**Kick-off: indoor disinfection robot**

A rental firm that hires out cleaning machines to schools, offices and clinics wants a mobile robot that follows a mapped route and mists diluted disinfectant. Each week brings a new site and new users, who bump it into furniture and spill cleaner on it. We'll build 600 a year.

What it must do:
- Carry 15 litres of liquid and mist at least 2 litres an hour, released more than 1 m above the floor so that it settles on desks.
- Run four hours of ordinary rounds on one charge, at up to 1 m/s.
- Turn on the spot within a 550 mm circle. Stand no taller than 1,350 mm, to fit the firm's vans.
- Weigh no more than 60 kg dry, so that two people can load it.
- Climb 1 in 12 access ramps with a full tank, and cross 8 mm door strips.
- Stop from full speed within 0.5 m when the emergency button is pressed, even if its computer has hung.
- Let one person push it away when it's dead.
- Be filled where it stands. The tank must come off without tools for cleaning between hires.
- Show no cables outside. Depot staff should be able to change a cracked cover in 15 minutes.

It must use the firm's existing docks. Their two level contact bars are centred 112 and 135 mm above the floor and supply 29.2 V at 7 A. The robot's own contacts must be dead away from the dock.

Factory cost should be €4,000 or less, with tooling spread over five years' production.

We make commercial cleaning machines in small series. Two assemblers with hand tools will build the robot, and we have nobody to weld and straighten frames.

## Design

**Where fifteen litres can go**

The tank decides the layout. I'd like the liquid low, but the space between base plate and first deck is 166 mm high, so 15 litres would need 90,000 mm² of floor. A 438 mm base plate has about 151,000 mm². The battery takes 32,000 and the two wheel bays about 36,000, so it doesn't fit, and a low tank would also need a pump. I put the tank on top, 330 mm across, where 15 litres stand about 193 mm deep and feed by gravity. The price is a high load, centred about 630 mm up. The heavy things therefore go to the bottom: battery, motors and a 5 mm steel base plate.

For the mist I weigh pressure nozzles against ultrasonic discs. Nozzles need a pump, and they clog when a hirer mixes the liquid badly. A bought module with six 1.7 MHz discs makes 2.4 litres an hour for 110 W. Four hours use 9.6 litres, so a fill outlasts a charge.

The discs lie under a basin below the tank. A fan blows air through a baffle over them, up a chimney through the middle of the tank, up a pipe and out of four arms about 1,200 mm high. Condensate runs back down the same way. The pipe is standard 75 mm PVC, sawn to length, and the arms are sawn rectangular tube. That serves the cost target better than a moulded column.

A float lever in the basin opens a sprung valve in the tank's floor. If the valve sticks open under a tank filled to the brim, it passes 5.1 mm² × 2.2 m/s × 0.7 = 8 ml/s. The overflow's 6 mm nozzle, with 96 mm of head, carries off about 24 ml/s into a drip tray with a drain hose. The hose ends 72 mm above the floor, where a stuck valve would spill the whole fill, so the tank needs a second shut-off.

**Six wheels on uneven floors**

To turn inside its own circle, the robot has its two drive wheels on the centre line and two casters at each end. Drive wheels at the rear would swing the front out. But six wheels on a rigid base can leave the drive wheels hanging at the foot of a ramp. With the casters' contacts about 314 mm apart, a 1 in 12 change of slope leaves a gap of 157 × sin 2.4° = 6.6 mm. I give each drive wheel 10 mm of travel each way, which also covers the 8 mm strips.

Full, the robot weighs 65 kg. The ramp asks for 65 × 9.81 × 0.083 = 53 N, or 1.9 N m at each 140 mm wheel. A direct-drive hub motor gives 4 N m rated and 12 peak. A geared motor would have to lie inboard, where only 30 mm remains between wheel carrier and battery. The hub motor sits inside the wheel and has no gears to wear.

Each wheel's aluminium carrier slides on two 12 mm stainless rods, held by bent steel brackets below and above. The tyre is 42 mm outboard of the rods and the bushes are 95 mm apart, so at a friction of 0.2 the guides lose 2 × 42/95 × 0.2 = 18% of the wheel load. I accept that. The four springs press down with 56 N each; with the wheels' own weight, about 280 N stands on the drive tyres. A 6 mm anti-roll bar joins the carriers, so that the body leans on the 352 mm track of the drive wheels and not only on casters 170 mm apart.

I left out friction brakes to save cost, but both drive wheels need spring-applied ones with a hand release; their room and price have to be worked out. The servo holds the wheels, and when it's off, a relay shorts the windings. A rocker in the lidar slot opens the motor leads, so that a dead robot can be pushed.

**A frame without welding**

The frame is four laser-cut steel plates on sawn and turned posts, all screwed. Two pins clock each corner post in the base plate. Aluminium plates would be lighter, but steel costs less, and at 50 kg as drawn, the 60 kg limit allows it.

A gap 25 mm high runs round the body for the lidar. Above it, a 3 mm steel channel carries the screen. Up to about 100 N at the screen would tip the robot when dry (forwards, over trailing casters, less than 50 × 9.81 × 132/955 = 68 N, as the spine's weight sits in front); pushed fore and aft, where the channel is weakest, that puts 100 N × 595 mm / 1,200 mm³ = 50 MPa into it.

**Covers that get hit**

At 600 a year over five years, moulded ABS should pay, subject to tool prices: screw bosses, ledges and seats come out of the tool, where formed sheet would need trimming and glued blocks. Most walls are about 3 mm, with draft where the mould opens along them. The lower shell is four panels, not one ring, so that a cracked one comes off alone. Pull off two magnetic inserts, undo four M3 screws, and it's free. Both side panels come from one tool, as do all four inserts.

The parts that we make to stand in the liquid are polypropylene, EPDM, stainless steel or, for the float, closed-cell foam. The tank is moulded as a shell and a floor and hot-plate welded, because a closed tank can't be drawn off its core.

**Power, stop and wiring**

The bought lithium iron phosphate pack holds 25.6 V × 25 Ah = 640 Wh. An ideal diode and a relay keep the charging strips dead off the dock. The stop button has two closed contacts. One tells the motor driver directly to brake at 1.2 m/s²; the other cuts the sprayer. Timed relays then cut the drives. The computer has no part in it.

The harness rises through a 38 mm sleeve behind the lidar and climbs inside the spine. Motor leads run through the hollow axles, with slack for the suspension. The sprayer has two plugs with service loops.

**Building and servicing**

Assembly goes upwards: base plate, casters and posts; suspension and wheels; battery; the lidar deck with its electronics; upper deck; lower shell; seat plate and shoulder; spine; sprayer; tank and pipe. The tank is filled through a cap in its top. For cleaning it turns 9°, lifts 40 mm and comes off rearward. The fuses are behind the right shell. The battery is slower: front and right shells, front skirt and a gate come off first.

**Check against the brief**

- Capacity, 15 litres: met.
- Mist, 2 litres an hour: the module is rated at 2.4; what leaves the arms is to be tested. Release height: met, about 1,200 mm. Settling on desks: not shown. The discs' drops, about 3 µm across, sink some 1 m an hour and can dry first; nozzles or coarser discs must be worked out.
- Four hours: to be tested; missed as the pack ages. On paper a new pack just does it on ordinary rounds, 640 Wh / 155 W = 4.1 h. Full mist at top speed takes 170 W and gives 3.8 h, and ageing will eat the margin, as will brakes that draw more than 640/4 − 155 = 5 W. To last until it's worn to 80%, the pack needs 155 × 4/0.8/25.6 = 30.3 Ah, plus what the brakes draw.
- Speed: met, 820°/s at the wheel is 1.0 m/s.
- Size: met, 450 × 455 × 1,210 mm, under 1,350; casters that point outward reach a circle of about 475 mm, under 550. Dry mass: 50 kg as drawn; to be weighed again with brakes, larger pack, wider base and ballast, for which 10 kg remain.
- Ramp: met on motor torque; grip on wet floors to be tested.
- Door strips: the travel suffices. The small casters need a rolling start on slippery floors, as from rest they take a grip of over 0.5; larger ones are to be worked out and tested.
- Stopping: 1²/(2 × 1.2) = 0.42 m on the level; to be tested, also on wet ramps. Ramps are missed until brakes end the creep, and braking downhill takes a grip of 65 × (1.2 + 0.82)/280 = 0.47, so the drive tyres need more load.
- Pushing it dead: estimated at 15 N; to be tested.
- Filling in place and tank off without tools: met.
- No cables outside: met.
- Covers in 15 minutes: lower panels (the front one with its bonded window) and skirts to be timed. Missed for the shoulder, which sits under sprayer and spine, for the spine's back, whose foot lies behind the sprayer housing, and for the light ring, spine shell and sprayer housing, which are bonded to other parts. The spine's lower screws sit 34 mm above the housing's rim, where a long driver reaches them once the tank is off; 50 mm lower, the housing would hide them. The back must still be shown to lift out from behind the housing, and screen, light guide and panel lens must be screwed in on seals; these swaps are then to be timed. May the shoulder and light ring take longer?
- Docks: met, strips at 112 and 135 mm, dead when away.
- Knocks and spills: not shown. Covers must be tested with both, using the firm's cleaners, and the 1.5 mm gap round the lidar needs a seal.
- Hand tools: enough for the frame; the hub motors' press fits need fixtures, not yet designed.
- Cost: not costed; parts, tools and labour must be priced before release. Standard tube, shared tools and steel plates serve it; brakes and a larger pack don't.

Two weak spots remain. Without brakes, a switched-off or emergency-stopped robot creeps down a ramp, at an estimated 0.1 m/s, so it must be parked on the level. And I estimate that a side push of only 15 to 20 N at the screen unloads two casters when the tank is dry. A child could tip it, so casters and skirt must reach further out, within the 550 mm circle, with low ballast as push tests demand.

I haven't drawn these changes in the model below yet; the brakes, the wider stance, the larger pack, the tank's second shut-off, the drive tyres' load, the mist's drop size and the covers' new fixings hold up its release.

design.py (build123d, millimetres) builds the pieces and their assembly, and ends with product, the parts list, where each made piece names the folder of its shop programs. Its other words: bodies: what moves as one, the first standing still; joins: how the copies of a body hold; joints: a tree, each at 0 in the pose drawn; after: joints that move first; holds_by: the pair that keeps a setting, or hand, or load; lifts_off: kept on by its weight, or free to be pulled out; stops: copies that meet at the end of a range; followers: pushed along until they touch; rolls: how it runs on the floor; springs: their two ends; cables: drawn only; order: each copy with the way it comes from, and how far; show: about six seconds of the product at work; along: threaded on before the wire is fixed; in_place: wound, tied or threaded where it sits; carries: the load of its use; yearly: how many are made in a year; spec: the ratings, loads, sizes and flows of such a product; turn: leaves its place by turning; drives: what moves each axis; tools: tool points with their payload; tolerances: datums, sizes and fits that matter, by piece. Part 1 of 4:

FILE: design.py
"""Spray disinfection mobile robot: round differential-drive base, screen spine, ultrasonic atomizer, tank and mist head.

The robot faces +y. Pieces that occur once share the robot's origin, on the floor between the drive wheels.
Bearings round the body are in degrees from the rear (-y) toward the right side (+x).
"""
import math
from bisect import bisect
from functools import cache
from itertools import accumulate

from build123d import *


ADD, CUT, KEEP = Mode.ADD, Mode.SUBTRACT, Mode.INTERSECT
PITCH = {3: 0.5, 4: 0.7, 5: 0.8, 6: 1.0}
CLEAR = {3: 3.4, 4: 4.5, 5: 5.5, 6: 6.6}
WIDE_M4 = 5  # clearance holes that lie far apart in a moulding
PILOT_D, BOSS_D = 2.8, 7.6  # bosses for 3.5 thread-forming screws
WALL, SEAM = 3, 0.5
DRAFT = math.tan(math.radians(0.6))  # the upright walls of shoulder, housing and tank lean by this


def around(r, bearing):
    """The point at radius r and that bearing."""
    return r * math.sin(math.radians(bearing)), -r * math.cos(math.radians(bearing))


def pair(x, y):
    return [(x, y), (-x, y)]


def four(x, y, about=(0, 0)):
    return [(about[0] + i * x, about[1] + j * y) for i, j in ((1, 1), (-1, 1), (-1, -1), (1, -1))]


# Lower shell and skirt
BASE_R = 225
SKIRT_Z, SHELL_Z, SLOT_Z = 68, 112, 262
SKIRT_R = 224.5
DIP_Z, DIP_FOOT, DIP_MOUTH = 95, 52, 92  # the shell dips over each drive wheel
SEAM_BEARING = 55
SEAMS = [SEAM_BEARING, 180 - SEAM_BEARING, 180 + SEAM_BEARING, -SEAM_BEARING]
FRONT_SKIRT_ARC, REAR_SKIRT_ARC = (180 - SEAM_BEARING, 180 + SEAM_BEARING), (SEAM_BEARING - 180, 180 - SEAM_BEARING)
INSERT_W, INSERT_TOP, INSERT_T = 21, 231, 2
LAND_R = 220  # floor of the rebate under each insert
SHELL_SCREW_X, SHELL_SCREW_Z, CATCH_Z = 5.5, (130, 212), (150, 192)
CATCH_D, CATCH_L, CATCH_R = 4, 6, 223.1  # the magnets of the inserts, and the floor of their pockets
WINDOW_W, WINDOW_Z, WINDOW_T = 105, (208, 253), 1.5
FACET_Z, FACET_LEAN = 199, 8  # the flat in the front shell that carries the window
RECEIVER_W, RECEIVER_Z = 11, 240
HATCH_W, HATCH_H, HATCH_Z = 37, 43, 195
CARRIER_W, CARRIER_Z, CARRIER_Y = 100, (99, 151), -226
STRIP_L, STRIP_W, STRIP_T, STRIP_Z = 86, 12, 2, (112, 135)
STUD_X = 24
CARRIER_SCREWS = pair(39, 123.5)
SONAR_X, SONAR_Z, SONAR_D, SLEEVE_D, SLEEVE_RIM_D = 15, 86, 14, 18, 21
FRONT_SKIRT_TABS, REAR_SKIRT_TABS = (133, 166, 194, 227), (-116, -64, -14, 14, 64, 116)
SKIRT_SCREW_R = 209

# Frame
PLATE_R, PLATE_Z, PLATE_T = 219, 86, 5
FLOOR_Z = PLATE_Z + PLATE_T
DECK_R, DECK_Z, DECK_T, DECK_FRONT = 221.5, 257, 4, 212.7
UPPER_R, UPPER_Z, UPPER_T = 205, 299, 4
SEAT_Z, SEAT_T = 371, 4
POST_W = 20
POST_R = LAND_R - WALL - POST_W / 2
SLOT_POST_D, SLOT_POSTS = 20, pair(110, 45) + pair(70, -125)
DECK_POST_D, DECK_POSTS = 16, four(132, 78)
POST_THREAD = 15
PIN_D, PIN_L, PIN_OUT, POST_PINS = 3, 10, 4, [(5.5, 5.5), (-5.5, -5.5)]  # two pins clock each corner post in the base plate
RISER_AT, RISER_D, RISER_HOLE_D = (0, -135), 38, 44
DRAIN_AT, TRAY_DRAIN_AT = (0, -148), (60, -148)
REAR_Y, REAR_W, BRACKET_T = -200, 92, 2
REAR_FEET, REAR_TOP, REAR_TONGUE_X, TONGUE_W = pair(30, -183), 252, 30, 14
ROCKER_Z, SOCKET_Z = 209, 188
CHARGE_HOLE_D, CHARGE_HOLES = 24, [(12, 9.5), (-12, -9.5)]  # XLR cut-out, D size, laid on its side and seen from outside
SONAR_LEAD_Y, GROMMET_D = -163, 14

# Drive wheels and suspension
WHEEL_D, TYRE_W, WHEEL_X = 140, 42, 176
AXLE_Z = WHEEL_D / 2
RIM_D, HUB_CAP_D, HUB_CAP_Z = 118, 108, 32
TREAD_GROOVES, GROOVE_W, GROOVE_H = (-7, 7), 2.4, 1
RIM_Z, RIM_BORE, RIM_FLOOR = -18.5, 104, 21  # the winding has 2 of air to the cover and to the rim's floor
MAGNET_BORE, MAGNET_Z = 95, (-9, 17)
STATOR_D, STATOR_Z, STATOR_SLOTS = 94, (-8, 16), 27
COVER_SCREW_R, COVER_SCREWS, COVER_THREAD = 55.5, 6, 6
AXLE_D, AXLE_END, AXLE_FLAT, AXLE_BORE = 16, -68, 6.5, 9
STATOR_SEAT_D, STATOR_SEAT_Z, LEAD_HOLE_Z = 20, (5, 17), -0.5
INNER_BEARING_Z, OUTER_BEARING_Z = (-16, -9), 20  # a 6903 in the cover locates the wheel, a 6001 in the rim floats
GUIDE_X, GUIDE_Y, GUIDE_D, STROKE = 134, 45, 12, 10
BLOCK_X, BLOCK_L, BLOCK_Z = (-24, 16), 118, (-6, 34)  # wheel carrier, about the axle
TUBE_D, TUBE_SEAT_D, TUBE_BORE, TUBE_L = 20, 18, 13, 110  # bushes 95 apart: the tyre, 42 outboard, loses 18% of its load to friction
SPIGOT_D, SPIGOT_L = 8, 2.5  # the ends of the guide rods, in reamed holes
BUSH_D, BUSH_L, BUFFER_D = 14, 15, 20
CLAMP_SCREWS, CLAMP_T, CLAMP_THREAD = four(11, 13, (-4, 0)), 6, 13
CRADLE_Z, CRADLE_Y, CRADLE_T = 40, 83, 3
CRADLE_SCREWS, BRIDGE_SCREWS = four(11, 98, (-4, 0)), four(11, 81, (-4, 0))
BRIDGE_Y, SPRING_L, SPRING_D, SPRING_WIRE = 64, 96, 28, 3
GUIDE_Z = CRADLE_Z + CRADLE_T
BRIDGE_Z = AXLE_Z + BLOCK_Z[1] + SPRING_L
ROLL_BAR_D, ROLL_BAR_BEND, ROLL_BAR_Y = 6, 27, -80  # the anti-roll bar ties the two carriers together, under the base plate
ROLL_BLOCK, ROLL_BORE, ROLL_SCREW_X = (32, 12, 16), 12, 10.5  # its four bearing blocks
ROLL_PIVOT_X, ROLL_ARM_Y = 66, -28  # where it turns under the plate, and where the carriers hold its arms

# Casters
CASTER_D, CASTER_W, TRAIL = 64, 24, 25
CASTERS = four(85, 157)
CASTER_HOLES, CASTER_PLATE_T = (27, 18), 4

# Battery and electronics
BATTERY = (160, 200, 118)
BATTERY_SCREWS, SHELF_W, SHELF_TONGUE_X = four(45, 117), 156, 66
PAD, PAD_CORNER, PAD_T, PAD_X = (40, 170), 3, 4, 35
BATTERY_Z = FLOOR_Z + BRACKET_T
SHELF_Z = BATTERY_Z + BATTERY[2] + PAD_T - 1 + BRACKET_T
DRIVER_AT, DRIVER_HOLES = (0, -50), (70, 30)
RELAY_AT, RELAY_HOLE_Y = (0, 40), 26  # the brake relay
RELEASE_R, RELEASE_BEARING = 194, -37  # the brake release switch stands in the lidar slot
RELEASE_HOLE, RELEASE_PIVOT, RELEASE_SWING = (21, 37), 4, 20  # its cut-out, and the height and swing of its rocker
POWER_BOARD, POWER_HOLES, STANDOFF_L = (150, 92), (70, 41), 8
POWER_WEB_X, POWER_Z, GUARD_Z, GUARD_X, POWER_FEET = 152, 207, 156, 198, [(138, 55), (138, -55)]  # the board stands behind the right shell, facing out
BATTERY_SOCKETS = {"main": (86, 88, 16), "charge": (-84, 88, 12), "switch": (-84, 67, 10), "data": (-84, 46, 10)}  # y, z and diameter
BOARD_T = 1.6
POWER_EDGE_PLUGS = {"battery": (1, 18), "drives": (-1, 20), "sprayer": (-1, -2), "dock": (-1, -20)}  # side and y on the board
POWER_TOP_PLUGS = {**{name: (x, 41) for name, x in (("brake", -44), ("driver stop", -30), ("stop", -12), ("computer", 8), ("ring", 22), ("router", 33), ("screen", 44), ("lidar", 55))},
                   **{name: (x, -40.5) for name, x in (("signals", -28), ("left sonar", 2), ("right sonar", 16), ("receiver", 29))}}
LIDAR_Y, LIDAR_D, LIDAR_TOP = 146, 56, 284
SENSOR_Z, LIDAR_HOLES, LIDAR_FEET = 218, 22, four(62, 22, (0, LIDAR_Y))
CAMERA_Y, CAMERA_SCREW_X = 199, 22.5
COMPUTER_AT, COMPUTER_HOLES = (0, -15), (80, 35)
ROUTER_AT, ROUTER_HOLE_X = (0, 110), 50

# Slot liner, light ring and shoulder
LINER_Z, RING_Z, SHOULDER_Z = 287, 291, 315
LED_WALL_R, LINER_SCREWS = 211, pair(180, 0) + four(62, 165)
SPINE_Z = 470
SHOULDER_TOP = [(226, 383), (220, 391), (208, 399), (190, 405), (172, 410), (150, 421), (131, 440), (113, SPINE_Z), (108, 480)]
SHOULDER_BLEND = 4
WELL_R, WELL_FRONT = 179, [(141, 123), (112, 160), (60, 175), (0, 180)]
WELL_Z = 379  # underside of the well's floor, which is the drip tray
TRAY_COLLAR, SUMP_D, SUMP_H = 9, 16, 6  # the overflow stands 2 deep in the tray as it runs into the sump
SHOULDER_SCREWS = [around(193, b) for b in (20, 110, -110, -20)]
STOP_Z, STOP_RECESS_D, STOP_HEAD_D, STOP_Y, CUP_PLAY = 348, 50, 30, -208, 0.15
GRILLE_BEARING, GRILLE_Z, GRILLE_ROWS, GRILLE_PITCH, GRILLE_HOLE_D = 135.5, 361, (7, 9, 11, 9, 7), (4.4, 7.2), 2.5
GRILLES = (GRILLE_BEARING, -GRILLE_BEARING)
SPEAKER_R = 201

# Spine: height, half width, y of the front edge, of the crown, of the rear edge and of the middle of the back
SPINE_ROWS = [(SPINE_Z, 113, 193, 223.5, 163, 180), (500, 99, 199, 223.5, 165, 180), (550, 83, 204, 223, 168, 180),
              (600, 73, 206, 221, 170, 179), (650, 67, 207, 219, 170, 177), (700, 65, 205, 217, 168, 175),
              (750, 67, 201, 214, 166, 173), (800, 73, 194, 210, 163, 170), (850, 83, 185, 204, 160, 166),
              (880, 89, 180, 200, 158, 163), (910, 94, 177, 195, 153, 157), (950, 95.5, 165, 181, 144, 146),
              (1000, 94, 147, 160, 128, 128.5), (1012, 89, 143, 154, 125, 125), (1023, 81, 139, 148, 122, 122),
              (1030, 73, 137, 144, 120, 120), (1033, 60, 136, 141, 119, 119)]
SPINE_EDGE, BACK_T, SPINE_WELL_D = 5, 2.5, 9
BACK_GAP, BACK_SEAL_T = 1.3, 1.5  # a sponge seal lies between the back's edge and the shell
TOP_SCREWS, TOP_SEAT_Y, TOP_BOSS_Y, TOP_WELL_D = pair(50, 1013), 125.5, (127.5, 136), 6.4  # they hold the top of the back
SCREEN_W, SCREEN_H, SCREEN_AT, SCREEN_LEAN = 180, 108, (159.5, 955.5), 20
SCREEN_MODULE = (165, 100, 3.5)  # the usual 7 inch panel of 1024 x 600, behind the glass
CHIN = (201, 878)
SPINE_LIGHT_W, SPINE_LIGHT_Z = 13, (488, 796)
PORT_AT = (-40, 877)
UPRIGHT_Y, UPRIGHT_W, UPRIGHT_T, UPRIGHT_Z, UPRIGHT_FLANGE = 186, 64, 3, (313, 820), (28, 14.5)  # flanges at the foot and at the top
ROOT_W, ROOT_T = 60, 25  # the bar between upper deck and seat plate that takes the upright
ROOT_SCREWS = pair(22, UPRIGHT_Y - ROOT_T / 2)
UPRIGHT_SCREWS, SPINE_SCREWS = pair(12, 322) + pair(12, 360), pair(17, 570) + pair(17, 750)  # with the tank off, a driver reaches the lower spine screws over the housing

# Atomizer
HOUSING_R, HOUSING_Z = 176.5, (390, 536)
LEDGE_Z, LEDGE_R = 512, 122  # the deck on which basin and tank stand
DAM_R, DAM_H, GUTTER_DRAINS, GUTTER_DRAIN_D = 155, 4, pair(161.5, 0), 6  # what runs down the tank stays outside the dam, and drips into the tray at the sides
SPRAYER_Z, SPRAYER_T = 392, 3
DOWELS, DOWEL_D, DOWEL_FOOT_D = four(106, 106), 8, 20
SPRAYER_POSTS, SPRAYER_POST_D = four(120, 84), 12
PLUGS = pair(17, -116)
PANEL_W, PANEL_Z, PANEL_H, LENS_T = 160, 455, 61, 2
KEY_D, KEYS = 11, [(x, PANEL_Z + z) for x in (-67, 67) for z in (18, 0, -18)]
PANEL_BOARD, PANEL_BOARD_Y, PANEL_HOLES = (148, 52), -148, (54, 21)
DISPLAY_BOARD, DISPLAY_Z, DISPLAY_HOLES, SPACER_L = (88, 42), PANEL_Z + 1, pair(38, -8), 15  # two spacers hold the digits just behind the lens
DISPLAY_PLUG, DISPLAY_FEED = (-26, -12), (24, -4)  # the ends of the display's lead: on the back of its board, and on the face of the atomizer board
PANEL_PLUGS, PANEL_PLUG_Y = {"mist": -34, "supply": -17, "float": 0, "signal": 17, "fan": 36}, -20  # on the back of the board
BASIN_R, BASIN_Z, BASIN_TOP = 117, 441, 522.5
DISC_WINDOW_D, MODULE_SCREW_R, MODULE_Z = 76, 47, BASIN_Z - WALL - 1.5
FEED_AT, AIR_AT, FLOAT_AT, PLUG_AT = (80, 45), (-86, 0), (0, 88), (0, -78)  # the riser stands at the side, where braking raises no wave
LIQUID_Z, OVERFLOW_Z, RISER_TOP, FAN_Z, FAN_HOLES = 482, 500, 516, BASIN_Z - 11, 25
SURGE_Y, SURGE_TOP, SURGE_GAP = 60, 504, 8  # two walls across the basin
PIVOT_Z, LEVER_ARMS, LEVER_SWING = 506, (9, 60), 12  # the float lever: from its pivot to the valve and to the float
VALVE_FOOT_Z, VALVE_LIFT, VALVE_SEAT_R, VALVE_SEAT_H = 512, 3, 5.7, 0.5  # the seal lies on a raised ring round the feed hole
PROP_X = (10, 20)  # from the valve to each side: two props on the lever's saddle carry the tank's floor, so that seat and pivot sink together

# Tank, pipe and head
TANK_R, TANK_TOP = 165, 772
TANK_FLOOR_Z, CHIMNEY_R, SOCKET_FLOOR_Z = 526, 33, 735
GASKET_R, GASKET_T, GASKET_Z = 129, 8, LEDGE_Z + WALL
TANK_LIFT, TANK_MIDDLE_Z = 40, 630  # lifted so far, the tank comes off rearward; the middle of its 15 litres
LOCK_R, LOCK_BEARINGS, LOCK_TURN = 146, (35, 140, 215, 315), 9  # four studs twist into keyholes, which they fit one way only
LOCK_NECK_D, LOCK_HEAD_D, KEYHOLE_D = 7, 14, 15.5
FILLER_AT, FILLER_D, FILLER_RIM_D, FILLER_T, FILLER_H = (0, 102), 86, 96, 2.5, 14  # the tank is filled in place, between pipe and spine
STRAINER_D, STRAINER_L, STRAINER_Z = 78, 40, TANK_TOP - FILLER_H - 1.5  # its rim lies between a ledge and the filler cap
COLLAR_R, COLLAR_TOP, COLLAR_SLOT_Z, COLLAR_SLOTS = 47, 791, 782, 8
PIPE_D, PIPE_WALL = 75, 2.3  # 75 mm PVC pipe
HUB_R, HUB_Z, HUB_SPLIT = 42, (1169, 1204), 1192
PIPE_TOP, PIPE_LEAD = 1175, 1
ARM_W, ARM_H, ARM_WALL, ARM_CORNER, ARM_RISE = 28, 15, 1.5, 2, 7
ARM_ROOT, ARM_L, ARM_BEARING = (37, 1184.5), 139, 45


# ---------------------------------------------------------------- sketches and features

def outline(points, plane=Plane.XY):
    """A face through corners (u, v) or (u, v, radius)."""
    with BuildSketch() as sketch:
        Polygon(*[p[:2] for p in points], align=None)
        for u, v, *radius in points:
            if radius and radius[0]:
                fillet(sketch.vertices().sort_by_distance((u, v, 0))[0], radius[0])
    return plane * sketch.sketch.faces()[0]


def oblong(w, h, r=0, at=(0, 0), plane=Plane.XY):
    """A rectangle with corner radius r; a slot if r is half its smaller side."""
    with BuildSketch() as sketch:
        with Locations(at):
            if 2 * r >= min(w, h):
                SlotOverall(max(w, h), min(w, h), rotation=90 * (h > w))
            elif r:
                RectangleRounded(w, h, r)
            else:
                Rectangle(w, h)
    return plane * sketch.sketch.faces()[0]


def level(z):
    return Plane.XY.offset(z)


def upright(y):
    """The plane across the robot at y; its sketches are in (x, z)."""
    return Plane.XZ.offset(-y)


def facing(point, way):
    """A plane through the point, with its z along the way."""
    return Plane(origin=point, z_dir=way)


def pad(face, way, mode=ADD):
    add(Solid.extrude(face, Vector(way)), mode=mode)


def taper(first, second, mode=ADD):
    add(Solid.make_loft([first.outer_wire(), second.outer_wire()], ruled=True), mode=mode)


def turned(points, mode=ADD, plane=Plane.XY, arc=(0, 360)):
    """Revolves a profile of (r, z) about the plane's z, between two bearings."""
    solid = Solid.revolve(outline(points, Plane.XZ), arc[1] - arc[0], Axis.Z)
    add(plane * (solid.rotate(Axis.Z, arc[0] - 90) if arc != (0, 360) else solid), mode=mode)


def rod(d, z0, z1, mode=ADD, plane=Plane.XY, end_d=None):
    """A cylinder from z0 to z1, or a cone that is end_d across at z1."""
    turned([(0, z0), (d / 2, z0), ((end_d or d) / 2, z1), (0, z1)], mode, plane)


def block(x, y, z, mode=ADD, r=0):
    """A box between the pairs of x, y and z, with upright edges of radius r."""
    pad(oblong(abs(x[1] - x[0]), abs(y[1] - y[0]), r, (sum(x) / 2, sum(y) / 2), level(z[0])), (0, 0, z[1] - z[0]), mode)


def holes(d, points, z0, z1, plane=Plane.XY):
    with Locations(*[plane.location * Pos(p) for p in points]):
        rod(d, z0, z1, CUT)


def tapped(size, depth, places):
    """Blind threads into the -z of each place, drilled three pitches deeper."""
    core, deep = (size - PITCH[size]) / 2, depth + 3 * PITCH[size]
    with Locations(*places):
        turned([(0, 1), (size / 2, 1), (size / 2, -depth), (core, -depth), (core, -deep), (0, -deep - 0.6 * core)], CUT)


def folded(corners, t, plane):
    """The section of a bent sheet: corners of one face, the metal to their left, bends of inner radius t."""
    ways = [(Vector(b) - Vector(a)).normalized() for a, b in zip(corners, corners[1:])]
    near, far = [], []
    for k, corner in enumerate(corners):
        before, after = ways[max(k - 1, 0)], ways[min(k, len(ways) - 1)]
        turn, mitre = before.cross(after).Z, Vector(0, 0, 1).cross(before + after) * (t / (1 + before.dot(after)))
        radii = (0, 0) if abs(turn) < 1e-6 else (2 * t, t) if turn > 0 else (t, 2 * t)
        near.append((*corner, radii[0]))
        far.append((corner[0] + mitre.X, corner[1] + mitre.Y, radii[1]))
    return outline(near + far[::-1], plane)


def bent(fold):
    """A strip from its fold: corners, thickness, the plane of the section and the width along that plane's z."""
    corners, t, plane, width = fold
    pad(folded(corners, t, plane), plane.z_dir * width)


def hat(foot_y, leg_y, foot_z, top_z):
    return [(-foot_y, foot_z), (-leg_y, foot_z), (-leg_y, top_z), (leg_y, top_z), (leg_y, foot_z), (foot_y, foot_z)]


# ---------------------------------------------------------------- skirt and lower shell

SIDE_REACH = BASE_R + 35


def shell_line(shift=0):
    """Seen from the side, all that lies above the joint of skirt and shell."""
    top, dip = SHELL_Z + shift, DIP_Z + shift
    half = [(DIP_FOOT, dip, 30), (DIP_MOUTH, top, 30), (SIDE_REACH, top, 0), (SIDE_REACH, UPPER_Z, 0)]
    return outline(half + [(-y, z, r) for y, z, r in half[::-1]], Plane.YZ.offset(-SIDE_REACH))


def skirt_seams(first, last):
    with Locations(*[Rot(0, 0, b) for b in (first, last)]):
        pad(outline([(-0.2, 115), (0.2, 115), (0.7, 65), (-0.7, 65)], upright(-230)), (0, 30, 0), CUT)


def carrier_notch():
    half, low = CARRIER_W / 2 + SEAM, CARRIER_Z[0] - SEAM
    return outline([(-half, low, 8), (half, low, 8), (half + 0.4, 120), (-half - 0.4, 120)], upright(-205))


def skirt(first, last, tabs):
    """A length of skirt between two bearings, with a flange and screw tabs under the base plate."""
    flange_z = PLATE_Z - WALL
    with BuildPart() as part:
        turned([(SKIRT_R - 0.5, SKIRT_Z, 1), (SKIRT_R, SHELL_Z + 1), (SKIRT_R - 2.7, SHELL_Z + 1), (SKIRT_R - 3.1, PLATE_Z), (216.5, PLATE_Z), (216.6, flange_z),
                (SKIRT_R - 3.2, flange_z), (SKIRT_R - 2.9, SKIRT_Z)], arc=(first, last))
        pad(shell_line(), (2 * SIDE_REACH, 0, 0), CUT)
        skirt_seams(first, last)
        with Locations(*[Rot(0, 0, b) for b in tabs]):
            pad(outline([(-8, -218), (8, -218), (8, 7 - SKIRT_SCREW_R, 4), (-8, 7 - SKIRT_SCREW_R, 4)], level(flange_z)), (0, 0, WALL))
        holes(WIDE_M4, [around(SKIRT_SCREW_R, b) for b in tabs], flange_z, PLATE_Z)
    return part.part


def make_front_skirt():
    return skirt(*FRONT_SKIRT_ARC, FRONT_SKIRT_TABS)


def make_rear_skirt():
    with BuildPart() as part:
        add(skirt(*REAR_SKIRT_ARC, REAR_SKIRT_TABS))
        pad(carrier_notch(), (0, -25, 0), CUT)
        turned([(205, PLATE_Z - 4), (SKIRT_R - 3.2, PLATE_Z - 4), (SKIRT_R - 3.1, PLATE_Z + 1), (205, PLATE_Z + 1)], CUT, arc=(-8, 8))
        holes(SLEEVE_D, pair(SONAR_X, SONAR_Z), 0, 20, upright(-210))
    return part.part


def arch(half, y):
    """The shape of a side insert, open below."""
    top = INSERT_TOP - INSERT_W / 2
    with BuildSketch(upright(y)) as sketch:
        with BuildLine():
            Polyline((half, top), (half, 90), (-half, 90), (-half, top))
            ThreePointArc((-half, top), (0, top + half), (half, top))
        make_face()
    return sketch.sketch.faces()[0]


def panel_holes(half):
    """Screw and magnet holes of a panel's two lands: the place, its z pointing outward, and the diameter."""
    return [(Rot(0, 0, s * half) * Location(facing((-s * SHELL_SCREW_X, -LAND_R, z), (0, -1, 0))), d)
            for s in (1, -1) for z, d in [(z, CLEAR[3]) for z in SHELL_SCREW_Z] + [(z, CATCH_D + 0.6) for z in CATCH_Z]]


def shell_panel(half, dips=False, drilled=True):
    """A panel of the lower shell, centred on the rear; each edge has a sunk land for its screws."""
    edges = [Rot(0, 0, s * half) for s in (1, -1)]
    with BuildPart() as part:
        turned([(BASE_R - WALL, 90), (BASE_R, 90), (BASE_R, SLOT_Z, 1), (BASE_R - WALL, SLOT_Z)], arc=(-half - 8, half + 8))
        with Locations(*edges):
            taper(arch(INSERT_W / 2, WALL - LAND_R), arch(INSERT_W / 2 + 9.5, -223))
            taper(arch(INSERT_W / 2, -LAND_R), arch(INSERT_W / 2 + 0.2, -226), CUT)
        for s, edge in zip((1, -1), edges):
            with Locations(edge):
                block((-s * SEAM / 2, s * 45), (-240, -200), (80, 270), CUT)
        with Locations(Rot(0, 0, 90 * dips)):
            pad(shell_line(SEAM), (2 * SIDE_REACH, 0, 0), KEEP)
        for place, d in panel_holes(half) * drilled:
            rod(d, -WALL - 1, 1, CUT, Plane(place))
    return part.part


FACET = Plane(origin=(0, -BASE_R, FACET_Z), x_dir=(1, 0, 0), z_dir=(0, -math.cos(math.radians(FACET_LEAN)), math.sin(math.radians(FACET_LEAN))))


def half_moon(grow, plane=Plane.XY):
    """The camera window's outline, from the foot of the facet."""
    w, low, top = WINDOW_W / 2 + 4, *(z - FACET_Z for z in WINDOW_Z)
    with BuildSketch() as sketch:
        with BuildLine():
            Line((-w, top), (w, top))
            ThreePointArc((w, top), (39, low + 19), (21, low + 5))
            ThreePointArc((21, low + 5), (0, low), (-21, low + 5))
            ThreePointArc((-21, low + 5), (-39, low + 19), (-w, top))
        make_face()
        fillet(sketch.vertices().group_by(Axis.Y)[-1], 6)
        if grow:
            offset(amount=grow)
    return plane * sketch.sketch.faces()[0]


def make_front_shell(drilled=True):
    with BuildPart() as backing:
        turned([(200, FACET_Z), (BASE_R - 2, FACET_Z), (BASE_R - 2, SLOT_Z), (200, SLOT_Z)], arc=(-25, 25))
        split(bisect_by=FACET.offset(-WALL), keep=Keep.TOP)
    with BuildPart() as part:
        add(shell_panel(SEAM_BEARING, drilled=drilled))
        add(backing.part)
        split(bisect_by=FACET, keep=Keep.BOTTOM)
        pad(half_moon(0, FACET.offset(-WINDOW_T)), (0, -10, 0), CUT)
        pad(half_moon(-3, FACET.offset(-WALL - 1)), (0, -10, 0), CUT)
    return part.part


def make_camera_window():
    with BuildPart() as part:
        pad(half_moon(-SEAM), (0, 0, WINDOW_T))
    return part.part


def make_rear_shell(drilled=True):
    with BuildPart() as part:
        add(shell_panel(SEAM_BEARING, drilled=drilled))
        for w, h, r, z in ((RECEIVER_W + SEAM, RECEIVER_W + SEAM, 1, RECEIVER_Z), (HATCH_W - 3, HATCH_H - 3, 5, HATCH_Z), (CARRIER_W + 2 * SEAM, 100, 10, CARRIER_Z[1] + SEAM - 50)):
            pad(oblong(w, h, r, (0, z), upright(-205)), (0, -25, 0), CUT)
    return part.part


def make_side_shell(drilled=True):
    return shell_panel(90 - SEAM_BEARING, True, drilled)


CATCHES = [p for z in CATCH_Z for p in pair(SHELL_SCREW_X, z)]


def make_side_insert():
    """Hides the shell's screws; four magnets reach through the lands and hold it to the corner post."""
    with BuildPart() as part:
        turned([(BASE_R - INSERT_T, SHELL_Z + SEAM), (BASE_R, SHELL_Z + SEAM), (BASE_R, SLOT_Z), (BASE_R - INSERT_T, SLOT_Z)], arc=(-5, 5))
        pad(arch(INSERT_W / 2 - 0.3, -210), (0, -20, 0), KEEP)
        with Locations(*[upright(0).location * Pos(p) for p in CATCHES]):  # sockets of the magnets
            rod(CATCH_D + 2.6, LAND_R, BASE_R - 1, end_d=CATCH_D + 2.8)
            rod(CATCH_D + 0.16, LAND_R, CATCH_R, CUT, end_d=CATCH_D + 0.08)
    return part.part


def make_socket_cover():
    """Rubber plug over the power switch and the charge socket."""
    at = (0, HATCH_Z)
    with BuildPart() as part:
        turned([(BASE_R, 160), (BASE_R + 1.2, 160), (BASE_R + 1.2, 230), (BASE_R, 230)], arc=(-10, 10))
        pad(oblong(HATCH_W, HATCH_H, 6.5, at, upright(-215)), (0, -15, 0), KEEP)
        pad(oblong(HATCH_W - 3.1, HATCH_H - 3.1, 4.95, at, upright(-218)), (0, -7.2, 0))
        taper(oblong(HATCH_W - 3.1, HATCH_H - 3.1, 4.95, at, upright(-218)), oblong(HATCH_W - 1.9, HATCH_H - 1.9, 5.55, at, upright(-221.1)))  # barb
        pad(oblong(HATCH_W - 6.6, HATCH_H - 6.6, 3.2, at, upright(-217)), (0, -7, 0), CUT)
    return part.part


def make_charge_carrier():
    at, h = (0, sum(CARRIER_Z) / 2), CARRIER_Z[1] - CARRIER_Z[0]
    with BuildPart() as part:
        taper(oblong(CARRIER_W, h, 9.5, at, upright(REAR_Y)), oblong(CARRIER_W - 0.8, h - 0.8, 9.1, at, upright(CARRIER_Y)))
        fillet(part.faces().sort_by(Axis.Y)[0].edges(), 2.5)
        taper(oblong(CARRIER_W - 5, h - 5, 7, at, upright(REAR_Y)), oblong(CARRIER_W - 5.8, h - 5.8, 6.6, at, upright(CARRIER_Y + WALL)), CUT)
        with Locations(*[upright(0).location * Pos(p) for p in CARRIER_SCREWS]):
            rod(BOSS_D - 0.6, -REAR_Y, -CARRIER_Y - 1, end_d=BOSS_D)
            rod(PILOT_D, -REAR_Y, -CARRIER_Y - 2.2, CUT, end_d=PILOT_D - 0.45)
        holes(CLEAR[3], [p for z in STRIP_Z for p in pair(STUD_X, z)], -WALL - 1, 1, upright(CARRIER_Y))
    return part.part


def make_charge_strip():
    with BuildPart() as part:
        pad(oblong(STRIP_L, STRIP_W, STRIP_W / 2), (0, 0, STRIP_T))
        holes(3, pair(STUD_X, 0), 0, STRIP_T)
    return part.part


# ---------------------------------------------------------------- slot liner, light ring and shoulder

def make_slot_liner():
    """The black roof of the lidar slot, with the wall for the LED strip and the sleeve that leads the harness through both decks."""
    top, seat = LINER_Z + WALL, BASE_R - WALL
    with BuildPart() as part:
        turned([(0, LINER_Z), (217, LINER_Z), (224.5, RING_Z - 1), (224.5, RING_Z), (seat - 1.7, RING_Z), (seat - 1.8, RING_Z + 2.5), (seat - 3.6, RING_Z + 2.5), (seat - 3.8, top),
                (LED_WALL_R, top), (LED_WALL_R - 0.25, 311), (LED_WALL_R - 1.8, 311), (LED_WALL_R - 2.1, top), (0, top)])
        with Locations(*LINER_SCREWS):
            rod(BOSS_D, top, UPPER_Z, end_d=BOSS_D - 0.3)
            rod(PILOT_D, top - 1, UPPER_Z, CUT)
        with Locations(RISER_AT):
            rod(RISER_D + 5.4, LINER_Z, DECK_Z, end_d=RISER_D + 4.2)
            rod(RISER_D + 5.2, top, UPPER_Z + UPPER_T, end_d=RISER_D + 4.8)
            rod(RISER_D, DECK_Z, UPPER_Z + UPPER_T, CUT, end_d=RISER_D + 1)
        holes(SLOT_POST_D + 1, SLOT_POSTS, LINER_Z, top)
        pad(outline([(-3, 296), (3, 296), (3.3, 312), (-3.3, 312)], upright(-205)), (0, -10, 0), CUT)
    return part.part


def make_light_ring():
    inner = BASE_R - WALL
    with BuildPart() as part:
        turned([(inner, RING_Z), (BASE_R + 0.2, RING_Z), (BASE_R - 0.1, SHOULDER_Z), (inner - 1.7, SHOULDER_Z), (inner - 1.8, SHOULDER_Z + 3),
                (inner - 3.7, SHOULDER_Z + 3), (inner - 3.6, SHOULDER_Z - 1.5), (inner - 0.25, SHOULDER_Z - 3.5)])
    return part.part


def shoulder_radius(z):
    return BASE_R - (z - SHOULDER_Z) * DRAFT * 0.9


def well(grow, z):
    """The outline of the well in which the atomizer stands: round at the rear, fuller behind the spine."""
    r = WELL_R + grow + (z - WELL_Z) * DRAFT
    x, y = around(r, 113)
    front = [(u * r / WELL_R, v * r / WELL_R) for u, v in WELL_FRONT]
    with BuildSketch(level(z)) as sketch:
        with BuildLine():
            ThreePointArc((-x, y), (0, -r), (x, y))
            Spline((x, y), *front, *[(-u, v) for u, v in front[-2::-1]], (-x, y), tangents=((-y, x), (-y, -x)))
        make_face()
    return sketch.sketch.faces()[0]


def spine_plane(z, y):
    """Sections of the spine lean a degree about their rear edge, for draft."""
    lean = math.radians(1)
    return Plane(origin=(0, y, z), x_dir=(1, 0, 0), z_dir=(0, math.sin(lean), math.cos(lean)))


@cache
def shoulder_body(wall=0):
    """The shoulder and the foot of the spine as one solid; with wall, the room inside it."""
    crest = Edge.make_spline([Vector(x, 0, z) for x, z in SHOULDER_TOP])
    spots = [crest.position_at(k / 14) + crest.tangent_at(k / 14).cross(Vector(0, 1, 0)) * wall for k in range(15)]
    with BuildLine() as line:
        Spline(*spots)
        Polyline(spots[-1], (spots[-1].X, 0, 500), (240, 0, 500), (240, 0, spots[0].Z), spots[0])
    above, low = Face(line.wire()), SHOULDER_Z - bool(wall)
    with BuildPart() as part:
        rod(2 * (shoulder_radius(low) - wall), low, 475, end_d=2 * (shoulder_radius(475) - wall))
        add(Solid.revolve(above, -180, Axis.Z), mode=CUT)
        for side in (above, above.mirror(Plane.YZ)):
            pad(side, (0, 240, 0), CUT)
        taper(well(wall, WELL_Z + WALL - wall), well(wall, 490), CUT)
        if not wall:
            rim = lambda edge: math.hypot(edge.center().X, edge.center().Y) > BASE_R - 2 and SHOULDER_TOP[0][1] < edge.center().Z < SPINE_Z
            fillet(part.edges().filter_by(rim), SHOULDER_BLEND)
            split(bisect_by=spine_plane(SPINE_Z - SEAM, SPINE_ROWS[0][4]), keep=Keep.BOTTOM)
    return part.part


def grille_holes():
    """The places of the speakers' holes, z pointing outward."""
    return [Rot(0, 0, bearing) * Location(facing(((k - (n - 1) / 2) * GRILLE_PITCH[0], -BASE_R, GRILLE_Z + (row - 2) * GRILLE_PITCH[1]), (0, -1, 0)))
            for bearing in GRILLES for row, n in enumerate(GRILLE_ROWS) for k in range(n)]


STOP_PLANE = Plane(origin=(0, 0, STOP_Z), x_dir=(1, 0, 0), z_dir=(0, -1, 0))


def stop_seat(play=0):
    return [(0, 205.5), (STOP_RECESS_D / 2 + play, 205.5), (STOP_RECESS_D / 2 + 2 + play, 228), (0, 228)]


def make_shoulder(drilled=True):
    floor, seat = WELL_Z + WALL, SEAT_Z + SEAT_T
    with BuildPart() as bosses:
        with Locations(*SHOULDER_SCREWS):
            rod(12, seat, 412, end_d=13.4)
        add(shoulder_body(WALL / 2), mode=KEEP)
    with BuildPart() as part:
        add(shoulder_body())
        add(shoulder_body(WALL), mode=CUT)
        add(bosses.part)
        with Locations(*SHOULDER_SCREWS):
            turned([(0, seat), (WIDE_M4 / 2, seat), (WIDE_M4 / 2, seat + WALL), (4.1, seat + WALL), (4.5, 415), (0, 415)], CUT)
        with Locations(*DOWELS):  # collars keep drips from the electronics
            rod(DOWEL_FOOT_D + 7, floor, floor + TRAY_COLLAR, end_d=DOWEL_FOOT_D + 6.6)
            rod(DOWEL_FOOT_D + 3, WELL_Z, floor + TRAY_COLLAR, CUT, end_d=DOWEL_FOOT_D + 2.6)
        at = (0, PLUGS[0][1])
        taper(oblong(70, 36, 18, at, level(floor)), oblong(69.6, 35.6, 17.8, at, level(floor + TRAY_COLLAR)))
        taper(oblong(66, 32, 16, at, level(WELL_Z)), oblong(65.6, 31.6, 15.8, at, level(floor + TRAY_COLLAR)), CUT)
        with Locations(TRAY_DRAIN_AT):
            rod(8.8, WELL_Z, WELL_Z - 14, end_d=8.4)  # for an 8 mm hose
            rod(SUMP_D, WELL_Z, floor - SUMP_H - 1.5, end_d=8.7)
            turned([(0, WELL_Z - 14), (3, WELL_Z - 14), (3.2, floor - SUMP_H), (SUMP_D / 2, floor), (0, floor)], CUT)
        turned(stop_seat(CUP_PLAY), CUT, STOP_PLANE)
        if drilled:
            with Locations(*grille_holes()):
                rod(GRILLE_HOLE_D, -6, 1, CUT)
    return part.part


def make_stop_cup():
    r = STOP_RECESS_D / 2
    with BuildPart() as part:
        turned(stop_seat(), plane=STOP_PLANE)
        turned([(0, 205), (11.15, 205), (11.15, -STOP_Y), (r - 2, -STOP_Y, 1.5), (r, 229), (0, 229)], CUT, STOP_PLANE)  # 22 mm panel hole, IEC 60947-5-1
        rod(2 * shoulder_radius(SHOULDER_Z), SHOULDER_Z, 380, KEEP, end_d=2 * shoulder_radius(380))
    return part.part


# ---------------------------------------------------------------- spine

def even(rows, count=44):
    """Rows at steps that shorten toward the last, on curves that pass through the given ones and never overshoot them."""
    steps = [math.hypot(b[0] - a[0], b[1] - a[1]) for a, b in zip(rows, rows[1:])]
    rates = [[(v - u) / h for u, v in zip(a, b)] for a, b, h in zip(rows, rows[1:], steps)]
    slopes = [rates[0], *([2 * p * q / (p + q) if p * q > 0 else 0 for p, q in zip(a, b)] for a, b in zip(rates, rates[1:])), rates[-1]]
    run, out = [0, *accumulate(steps)], []
    for i in range(count):
        s = run[-1] * math.sin(i / (count - 1) * 1.25) / math.sin(1.25)
        k = min(bisect(run, s), len(steps)) - 1
        t, h = (s - run[k]) / steps[k], steps[k]
        out.append([(1 + 2 * t) * (1 - t) ** 2 * a + t * (1 - t) ** 2 * h * p + t * t * (3 - 2 * t) * b + t * t * (t - 1) * h * q
                    for a, b, p, q in zip(rows[k], rows[k + 1], slopes[k], slopes[k + 1])])
    return out


def spine_section(z, w, edge_y, crown_y, rear_y, back_y, blend):
    """A crowned front, drafted sides with blended edges, and a hollow back."""
    front_w, sag, depth = w - 0.8, crown_y - edge_y, edge_y - rear_y
    inner = front_w - blend
    inner_y = depth + sag * (1 - (inner / front_w) ** 2)
    side = (front_w + 0.8 * blend / depth, depth - blend)
    left = lambda p: (-p[0], p[1])
    bows = [[(-w, 0), (0, 2 * (back_y - rear_y)), (w, 0)], [(w, 0), side], [side, (front_w, depth), (inner, inner_y)],
            [(inner, inner_y), (0, 2 * (depth + sag) - inner_y), (-inner, inner_y)], [(-inner, inner_y), (-front_w, depth), left(side)], [left(side), (-w, 0)]]
    return spine_plane(z, rear_y) * Wire([Edge.make_bezier(*bow) for bow in bows])


def spine_rows(wall):
    """The spine's rows, moved in by wall at the sides and the top."""
    rows, out = even(SPINE_ROWS), []
    for k, (z, w, *ys) in enumerate(rows):
        a, b = rows[max(k - 1, 0)], rows[min(k + 1, len(rows) - 1)]
        way = Vector(b[1] - a[1], b[0] - a[0]).normalized()
        out.append((z + wall * way.X - 2 * bool(wall) * (k == 0), w - wall * way.Y, *ys))
    return out


@cache
def spine_body(wall=0):
    """The spine as one solid, cut flat for the screen; with wall, the room inside, open at the back."""
    rows = [(z, w, edge - wall, crown - wall, rear - 12 * bool(wall), back - 12 * bool(wall)) for z, w, edge, crown, rear, back in spine_rows(wall)]
    foot, top = SCREEN.from_local_coords((0, -SCREEN_H / 2 - 3, -wall)), SCREEN.from_local_coords((0, 100, -wall))
    chin = Vector(0, CHIN[0] - 0.8 * wall, CHIN[1] - 0.7 * wall)
    beyond = chin + (chin - foot) * 1.5
    with BuildPart() as part:
        add(Solid.make_loft([spine_section(*row, SPINE_EDGE - 0.7 * wall) for row in rows]))
        pad(outline([(beyond.Y, beyond.Z), (foot.Y, foot.Z), (top.Y, top.Z), (beyond.Y, top.Z)], Plane.YZ.offset(-120)), (240, 0, 0), CUT)
    return part.part


SCREEN = Plane(origin=(0, *SCREEN_AT), x_dir=(-1, 0, 0), z_dir=(0, math.cos(math.radians(SCREEN_LEAN)), math.sin(math.radians(SCREEN_LEAN))))
SCREEN_SINK = 1


def screen_opening():
    """The panel's opening is drawn along y with the mould, and so is taller by the slant of its ledge."""
    (w, h, _), slant = SCREEN_MODULE, math.tan(math.radians(SCREEN_LEAN))
    return oblong(w + 2 * SEAM, h + 2 * SEAM + (WALL - SCREEN_SINK) * slant, 1, (0, (WALL + SCREEN_SINK) / 2 * slant), SCREEN.offset(-WALL - SCREEN_SINK))


def light_slot(grow):
    return oblong(SPINE_LIGHT_W + 2 * grow, SPINE_LIGHT_Z[1] - SPINE_LIGHT_Z[0] + 2 * grow, SPINE_LIGHT_W / 2 + grow, (0, sum(SPINE_LIGHT_Z) / 2), upright(195))


def make_spine_shell():
    web = UPRIGHT_Y + UPRIGHT_T
    with BuildPart() as bosses:
        with Locations(*[upright(0).location * Pos(p) for p in SPINE_SCREWS]):
            rod(BOSS_D - 1, -web, -230, end_d=BOSS_D - 0.2)
            taper(oblong(14, 1.2, plane=level(-web)), oblong(14.8, 2, plane=level(-230)))
            rod(PILOT_D, -web, -230, CUT, end_d=PILOT_D - 0.75)
        with Locations(*[upright(0).location * Pos(p) for p in TOP_SCREWS]):
            rod(6, -TOP_BOSS_Y[0], -145, end_d=6.4)
        add(spine_body(WALL / 2), mode=KEEP)
    with BuildPart() as part:
        add(spine_body())
        add(spine_body(WALL), mode=CUT)
        add(bosses.part)
        pad(oblong(SCREEN_W + 0.6, SCREEN_H + 1.4, 6.5, plane=SCREEN.offset(-SCREEN_SINK)), (0, 10, 0), CUT)
        pad(screen_opening(), (0, 15, 0), CUT)
        pad(light_slot(0.1), (0, 40, 0), CUT)
        with Locations(*[upright(0).location * Pos(p) for p in TOP_SCREWS]):
            rod(2.3, -TOP_BOSS_Y[0], -TOP_BOSS_Y[1], CUT, end_d=2.15)
    return part.part


def make_light_guide():
    with BuildPart() as flange:
        pad(light_slot(3), (0, 40, 0))
        add(spine_body(WALL), mode=KEEP)
    with BuildPart() as part:
        pad(light_slot(0), (0, 40, 0))
        add(spine_body(), mode=KEEP)
        add(flange.part)
        add(spine_body(WALL + 1.5), mode=CUT)
    return part.part


@cache
def back_layer(ahead, thick, inset=WALL + BACK_GAP):
    """A layer that follows the spine's back inside the shell's rim, beginning ahead of it."""
    sections = []
    for z, w, _, _, rear, back in spine_rows(inset):
        near, far = ([(-w, y), (0, y + 2 * (back - rear)), (w, y)] for y in (ahead, ahead + thick))
        sections.append(spine_plane(z, rear) * Wire([Edge.make_bezier(*bow) for bow in (near, [near[2], far[2]], far[::-1], [far[0], near[0]])]))
    return Solid.make_loft(sections)


def bulge(wall):
    """The cover of the screen's computer, which stands out of the back."""
    faces = []
    for (y0, z0), (y1, z1), w0, w1, r in (((142, 897), (109, 991), 77, 80, 9), ((178, 846), (146, 999), 77, 87, 13)):
        up = Vector(0, y1 - y0, z1 - z0)
        plane = Plane(origin=(0, y0 + wall, z0), x_dir=(1, 0, 0), z_dir=Vector(1, 0, 0).cross(up))
        low, high = 0.9 * wall, up.length - 1.1 * wall
        faces.append(outline([(wall - w0, low, r - wall), (w0 - wall, low, r - wall), (w1 - wall, high, r - wall), (wall - w1, high, r - wall)], plane))
    return Solid.make_loft([face.outer_wire() for face in faces], ruled=True)


def make_spine_back():
    places, top_places = ([upright(0).location * Pos(p) for p in points] for points in (SPINE_SCREWS, TOP_SCREWS))
    with BuildPart() as cover:
        add(bulge(0))
        add(back_layer(BACK_T / 2, 45), mode=CUT)
    with BuildPart() as wells:
        with Locations(*places):
            rod(SPINE_WELL_D + 4.4, -UPRIGHT_Y, -160, end_d=SPINE_WELL_D + 5.4)
        with Locations(*top_places):
            rod(TOP_WELL_D + 3.4, -TOP_BOSS_Y[0], -115, end_d=TOP_WELL_D + 3.8)
        add(back_layer(BACK_T / 2, 45), mode=KEEP)
    with BuildPart() as part:
        add(back_layer(0, BACK_T))
        add(cover.part)
        add(bulge(BACK_T), mode=CUT)
        add(wells.part)
        block((-130, 130), (150, 260), (450, SPINE_Z + 0.2), CUT)
        with Locations(*places):
            turned([(0, -UPRIGHT_Y), (2, -UPRIGHT_Y), (2, BACK_T - UPRIGHT_Y), (SPINE_WELL_D / 2, BACK_T - UPRIGHT_Y), (SPINE_WELL_D / 2 + 0.4, -160), (0, -160)], CUT)
        with Locations(*top_places):
            turned([(0, -TOP_BOSS_Y[1]), (1.7, -TOP_BOSS_Y[1]), (1.7, -TOP_SEAT_Y), (TOP_WELL_D / 2, -TOP_SEAT_Y), (TOP_WELL_D / 2 + 0.2, -115), (0, -115)], CUT)
        pad(oblong(24, 7, 3.5, PORT_AT, upright(140)), (0, 30, 0), CUT)
    return part.part


def make_back_seal():
    """A sponge channel on the sides and top of the back; only its web is drawn."""
    with BuildPart() as part:
        add(back_layer(0.1, BACK_T - 0.2, WALL + BACK_GAP - BACK_SEAL_T))
        block((-130, 130), (150, 260), (450, SPINE_Z + 2), CUT)
        add(back_layer(-3, BACK_T + 6), mode=CUT)
    return part.part


# ---------------------------------------------------------------- atomizer housing, tank, pipe and head

def housing_radius(z):
    return HOUSING_R - (z - HOUSING_Z[0]) * DRAFT


def housing_skin(out, inside):
    """The profile of a layer of the housing's wall round the panel."""
    return [(housing_radius(z) + d, z) for z, d in ((410, inside), (410, out), (500, out), (500, inside))]


def panel(grow):
    return oblong(PANEL_W + 2 * grow, PANEL_H + 2 * grow, 10 + grow, (0, PANEL_Z), upright(-140))

def make_atomizer_housing():
    """Its deck carries basin and tank: keyholes take the tank's studs, and a gutter outside the dam takes what runs down the tank."""
    low, top = HOUSING_Z
    outer, step, under, slot = housing_radius(top), TANK_R + 1, LEDGE_Z - WALL, LOCK_NECK_D / 2 + 0.3
    with BuildPart() as rebate:
        turned(housing_skin(5, -WALL / 2), arc=(-40, 40))
        pad(panel(SEAM), (0, -50, 0), KEEP)
    with BuildPart() as part:
        turned([(HOUSING_R, low), (outer, top, 3.5), (step + 0.4, top, 3.5), (step, LEDGE_Z, 0.5), (LEDGE_R, LEDGE_Z), (LEDGE_R, under), (step + 2.4, under, 2),
                (step + 3, top - WALL, 1), (outer - WALL, top - WALL, 1), (HOUSING_R - WALL, low)])
        turned([(DAM_R, LEDGE_Z), (DAM_R + 2.2, LEDGE_Z), (DAM_R + 2.1, LEDGE_Z + DAM_H), (DAM_R + 0.1, LEDGE_Z + DAM_H)])
        with Locations(*GUTTER_DRAINS):
            rod(GUTTER_DRAIN_D + 3.6, under, under - 10, end_d=GUTTER_DRAIN_D + 3.3)
            rod(GUTTER_DRAIN_D, under - 10, LEDGE_Z, CUT, end_d=GUTTER_DRAIN_D + 0.3)
        with Locations(*SPRAYER_POSTS):
            rod(SPRAYER_POST_D + 4.6, under, under - 4, end_d=SPRAYER_POST_D + 4.4)
            turned([(0, under), (SPRAYER_POST_D / 2 + 0.3, under), (SPRAYER_POST_D / 2 + 0.4, under - 3), (SPRAYER_POST_D / 2 + 1.1, under - 4), (0, under - 4)], CUT)
        holes(CLEAR[5], SPRAYER_POSTS, under, LEDGE_Z)
        for bearing in LOCK_BEARINGS:
            turned([(LOCK_R - slot, under), (LOCK_R + slot, under), (LOCK_R + slot, LEDGE_Z), (LOCK_R - slot, LEDGE_Z)], CUT, arc=(bearing + 0.1, bearing + LOCK_TURN))
            holes(2 * slot, [around(LOCK_R, bearing + 0.1)], under, LEDGE_Z)
            holes(KEYHOLE_D, [around(LOCK_R, bearing + LOCK_TURN)], under, LEDGE_Z)
            with Locations(Rot(0, 0, bearing + LOCK_TURN) * Pos(KEYHOLE_D / 2 + 1.2, -LOCK_R)):
                block((-1, 1), (-4, 4), (under - 3, under))
        add(rebate.part, mode=CUT)
        pad(panel(-3), (0, -50, 0), CUT)
    return part.part


def make_panel_lens():
    with BuildPart() as bosses:
        with Locations(*[upright(0).location * Pos(p) for p in four(*PANEL_HOLES, (0, PANEL_Z))]):
            rod(6, -PANEL_BOARD_Y, 172, end_d=6.6)
            rod(2.3, -PANEL_BOARD_Y, 16 - PANEL_BOARD_Y, CUT, end_d=2)
        turned(housing_skin(-0.5, -60), KEEP, arc=(-40, 40))
    with BuildPart() as part:
        turned(housing_skin(LENS_T - WALL / 2, -WALL / 2), arc=(-40, 40))
        pad(panel(0), (0, -50, 0), KEEP)
        add(bosses.part)
        holes(KEY_D, KEYS, 150, 180, upright(0))
    return part.part


KEY_Y = -math.sqrt((housing_radius(PANEL_Z) + LENS_T - WALL / 2) ** 2 - KEYS[-1][0] ** 2)
KEY_SLANT = math.degrees(math.atan2(KEYS[-1][0], -KEY_Y))
SWITCH_H = 5  # tact switches on the atomizer board


def make_panel_key():
    """A soft key along z, its face slanted like the lens: a rim bonded behind the lens, a web that gives, and a stem on a tact switch."""
    face = Plane.XY.rotated((0, KEY_SLANT, 0))
    with BuildPart() as groove:
        rod(KEY_D + 3, -10, 10)
        split(bisect_by=face.offset(-LENS_T - 0.8), keep=Keep.TOP)
    with BuildPart() as flange:
        rod(KEY_D + 5.4, -10, 10)
        split(bisect_by=face.offset(-LENS_T - 0.05), keep=Keep.BOTTOM)
        split(bisect_by=face.offset(-LENS_T - 1.4), keep=Keep.TOP)
        add(groove.part, mode=CUT)
    with BuildPart() as part:
        rod(KEY_D - 0.6, -10, 10)
        split(bisect_by=face.offset(0.8), keep=Keep.BOTTOM)
        split(bisect_by=face.offset(-LENS_T - 1), keep=Keep.TOP)
        add(flange.part)
        rod(4, KEY_Y - PANEL_BOARD_Y + SWITCH_H + 0.2, -1)
    return part.part


WELD_Z, WELD_MELT = TANK_FLOOR_Z + WALL + 4, 1.2  # hot-plate weld of shell and floor: its seam, and what melts off each lip
LIP_W, TRAP_H, BEAD_H = 2, 2.5, 1.5  # each lip is set back over this height, as a trap for its bead; the housing's rim hides it


def tank_radius(z):
    return TANK_R + 0.5 - (z - LEDGE_Z) * DRAFT * 0.85


def chimney_radius(z):
    return CHIMNEY_R - (SOCKET_FLOOR_Z - z) * DRAFT


def weld_lips(way, welded):
    """The lips of the outer seam and the chimney's, pointing up (1) or down (-1): as moulded they are longer, and welded they have a bead on each side."""
    half, root, bead_z = LIP_W / 2, WELD_Z - way * TRAP_H, WELD_Z - way * BEAD_H
    bead = half * (1 + WELD_MELT / BEAD_H)
    side = [(half, root), (half, bead_z), (bead, bead_z), (bead, WELD_Z)] if welded else [(half, root), (half - 0.04, WELD_Z + way * WELD_MELT)]
    for r in (tank_radius(WELD_Z) - WALL + half, chimney_radius(WELD_Z) + WALL - half):
        turned([(r + u, z) for u, z in side] + [(r - u, z) for u, z in side[::-1]])


DIMPLE_AT, DIMPLE_D, DIMPLE_H = (FILLER_AT[0] - 57, FILLER_AT[1]), 22, 7  # room for a fingertip under the filler cap's tab


def make_tank_shell(welded=True):
    """The tank's wall and top, with the filler's seat, the pipe's socket and the chimney hanging from it."""
    foot, top, socket, bore = tank_radius(WELD_Z), tank_radius(TANK_TOP), PIPE_D / 2 + 0.2, chimney_radius(WELD_Z)
    low, ring = WELD_Z + TRAP_H, PIPE_D / 2 + 2.05
    with BuildPart() as part:
        turned([(foot, low), (top, TANK_TOP, 8), (ring + 0.05, TANK_TOP), (ring, TANK_TOP - 3.6), (socket + 0.35, TANK_TOP - 3.6), (socket, SOCKET_FLOOR_Z), (CHIMNEY_R, SOCKET_FLOOR_Z),
                (bore, low), (bore + WALL, low), (CHIMNEY_R + WALL, SOCKET_FLOOR_Z - WALL), (socket + WALL, SOCKET_FLOOR_Z - WALL, 2), (socket + WALL + 0.35, TANK_TOP - 7),
                (ring + WALL, TANK_TOP - 4.5), (ring + WALL + 1.5, TANK_TOP - WALL), (top - WALL, TANK_TOP - WALL, 5), (foot - WALL, low)])
        weld_lips(-1, welded)
        r, rim, seat, deep, ledge = FILLER_D / 2, FILLER_RIM_D / 2 + 0.3, TANK_TOP - FILLER_T, STRAINER_Z - 2.5, STRAINER_D / 2 + 0.5
        with Locations(FILLER_AT):
            turned([(0, deep), (r + 2.6, deep), (r + 2.9, seat - WALL), (rim + 1, seat - WALL), (rim + 3.5, TANK_TOP - WALL), (0, TANK_TOP - WALL)])
        with Locations(DIMPLE_AT):
            rod(DIMPLE_D + 4, TANK_TOP - DIMPLE_H - WALL, TANK_TOP - WALL, end_d=DIMPLE_D + 6)
            rod(DIMPLE_D - 2, TANK_TOP - DIMPLE_H, TANK_TOP, CUT, end_d=DIMPLE_D)
        with Locations(FILLER_AT):
            turned([(0, deep), (ledge, deep), (ledge, STRAINER_Z), (r - 0.02, STRAINER_Z), (r + 0.12, seat), (rim, seat), (rim, TANK_TOP), (0, TANK_TOP)], CUT)
    return part.part


def make_strainer():
    """A basket with six windows; their mesh is left off."""
    r = STRAINER_D / 2
    with BuildPart() as part:
        turned([(0, -STRAINER_L), (r - 4, -STRAINER_L, 2), (r, 0), (FILLER_D / 2 - 0.5, 0), (FILLER_D / 2 - 0.5, 2.4), (r - 1.2, 2.4), (r - 5, 1.2 - STRAINER_L), (0, 1.2 - STRAINER_L)])
        with PolarLocations(0, 6):
            block((20, r), (-14, 14), (5 - STRAINER_L, -5), CUT)
    return part.part


def make_filler_cap():
    """A soft bung, flush with the tank's top, with a tab and a vent."""
    r, seat, deep = FILLER_D / 2 + 0.35, TANK_TOP - FILLER_T, TANK_TOP - FILLER_H + 1
    with BuildPart() as part:
        turned([(0, TANK_TOP), (FILLER_RIM_D / 2, TANK_TOP), (FILLER_RIM_D / 2, seat), (r + 0.12, seat), (r, deep + 1.5), (r - 1, deep), (r - 2.2, deep), (r - 2.4, seat), (0, seat)])
        block((-FILLER_RIM_D / 2 - 9, -r), (-4.5, 4.5), (seat, TANK_TOP), r=3)
        holes(1.5, [(0, 0)], seat, TANK_TOP)
    return part.part


LOCKS, LOCK_Z = [around(LOCK_R, b) for b in LOCK_BEARINGS], LEDGE_Z + 1
LOCK_PROFILE = [(LOCK_NECK_D / 2, 0), (LOCK_NECK_D / 2, -4.2), (5.5, -4.2), (LOCK_HEAD_D / 2, -5.7), (LOCK_HEAD_D / 2, -7.2)]  # the cone draws the tank down on its gasket
LOCK_BORE, STEM_HOLE_D = 3.8, 4.3
FEED_HOLE_D, FEED_HOLE_AT = 2, (3.8, 0)  # with the stem's play 5.1 mm2: stuck open under a full tank, the valve passes 8 ml/s at most


def make_tank_floor(welded=True):
    """The tank's floor, with its notched foot ring, the rib that presses into the gasket, the studs' bosses and the valve's seat."""
    low, top = WELD_Z - TRAP_H, TANK_FLOOR_Z + WALL
    foot, bore = tank_radius(WELD_Z), chimney_radius(WELD_Z)
    with BuildPart() as part:
        turned([(bore, TANK_FLOOR_Z), (foot - WALL, TANK_FLOOR_Z), (foot - WALL + 0.2, LEDGE_Z), (foot - 0.2, LEDGE_Z), (foot, low), (foot - WALL, low), (foot - WALL - 0.1, top),
                (bore + WALL + 0.1, top), (bore + WALL, low), (bore + 0.1, low)])
        weld_lips(1, welded)
        bead = GASKET_Z + 0.65 * GASKET_T
        turned([(GASKET_R - 1.4, TANK_FLOOR_Z), (GASKET_R + 1.4, TANK_FLOOR_Z), (GASKET_R + 1.3, bead), (GASKET_R - 1.3, bead)])
        with PolarLocations(0, 6):
            pad(outline([(-6, LEDGE_Z), (6, LEDGE_Z), (5, LEDGE_Z + 3), (-5, LEDGE_Z + 3)], Plane.YZ.offset(foot - 5)), (6, 0, 0), CUT)
        with Locations(*[Rot(0, 0, b) * Pos(0, -LOCK_R) for b in LOCK_BEARINGS]):
            rod(BOSS_D - 0.3, LOCK_Z, TANK_FLOOR_Z, end_d=BOSS_D)
            pad(outline([(-1, TANK_FLOOR_Z), (1, TANK_FLOOR_Z), (0.9, LEDGE_Z + DAM_H + 2), (-0.9, LEDGE_Z + DAM_H + 2)], upright(0)), (0, LOCK_R - foot + 1.5, 0))
            rod(PILOT_D, LOCK_Z, TANK_FLOOR_Z, CUT, end_d=PILOT_D - 0.25)
        with Locations(FEED_AT):
            turned([(VALVE_SEAT_R - 0.8, top), (VALVE_SEAT_R + 0.8, top), (VALVE_SEAT_R + 0.5, top + VALVE_SEAT_H), (VALVE_SEAT_R - 0.5, top + VALVE_SEAT_H)])
            holes(STEM_HOLE_D, [(0, 0)], TANK_FLOOR_Z, top)
            holes(FEED_HOLE_D, [FEED_HOLE_AT], TANK_FLOOR_Z, top)
    return part.part
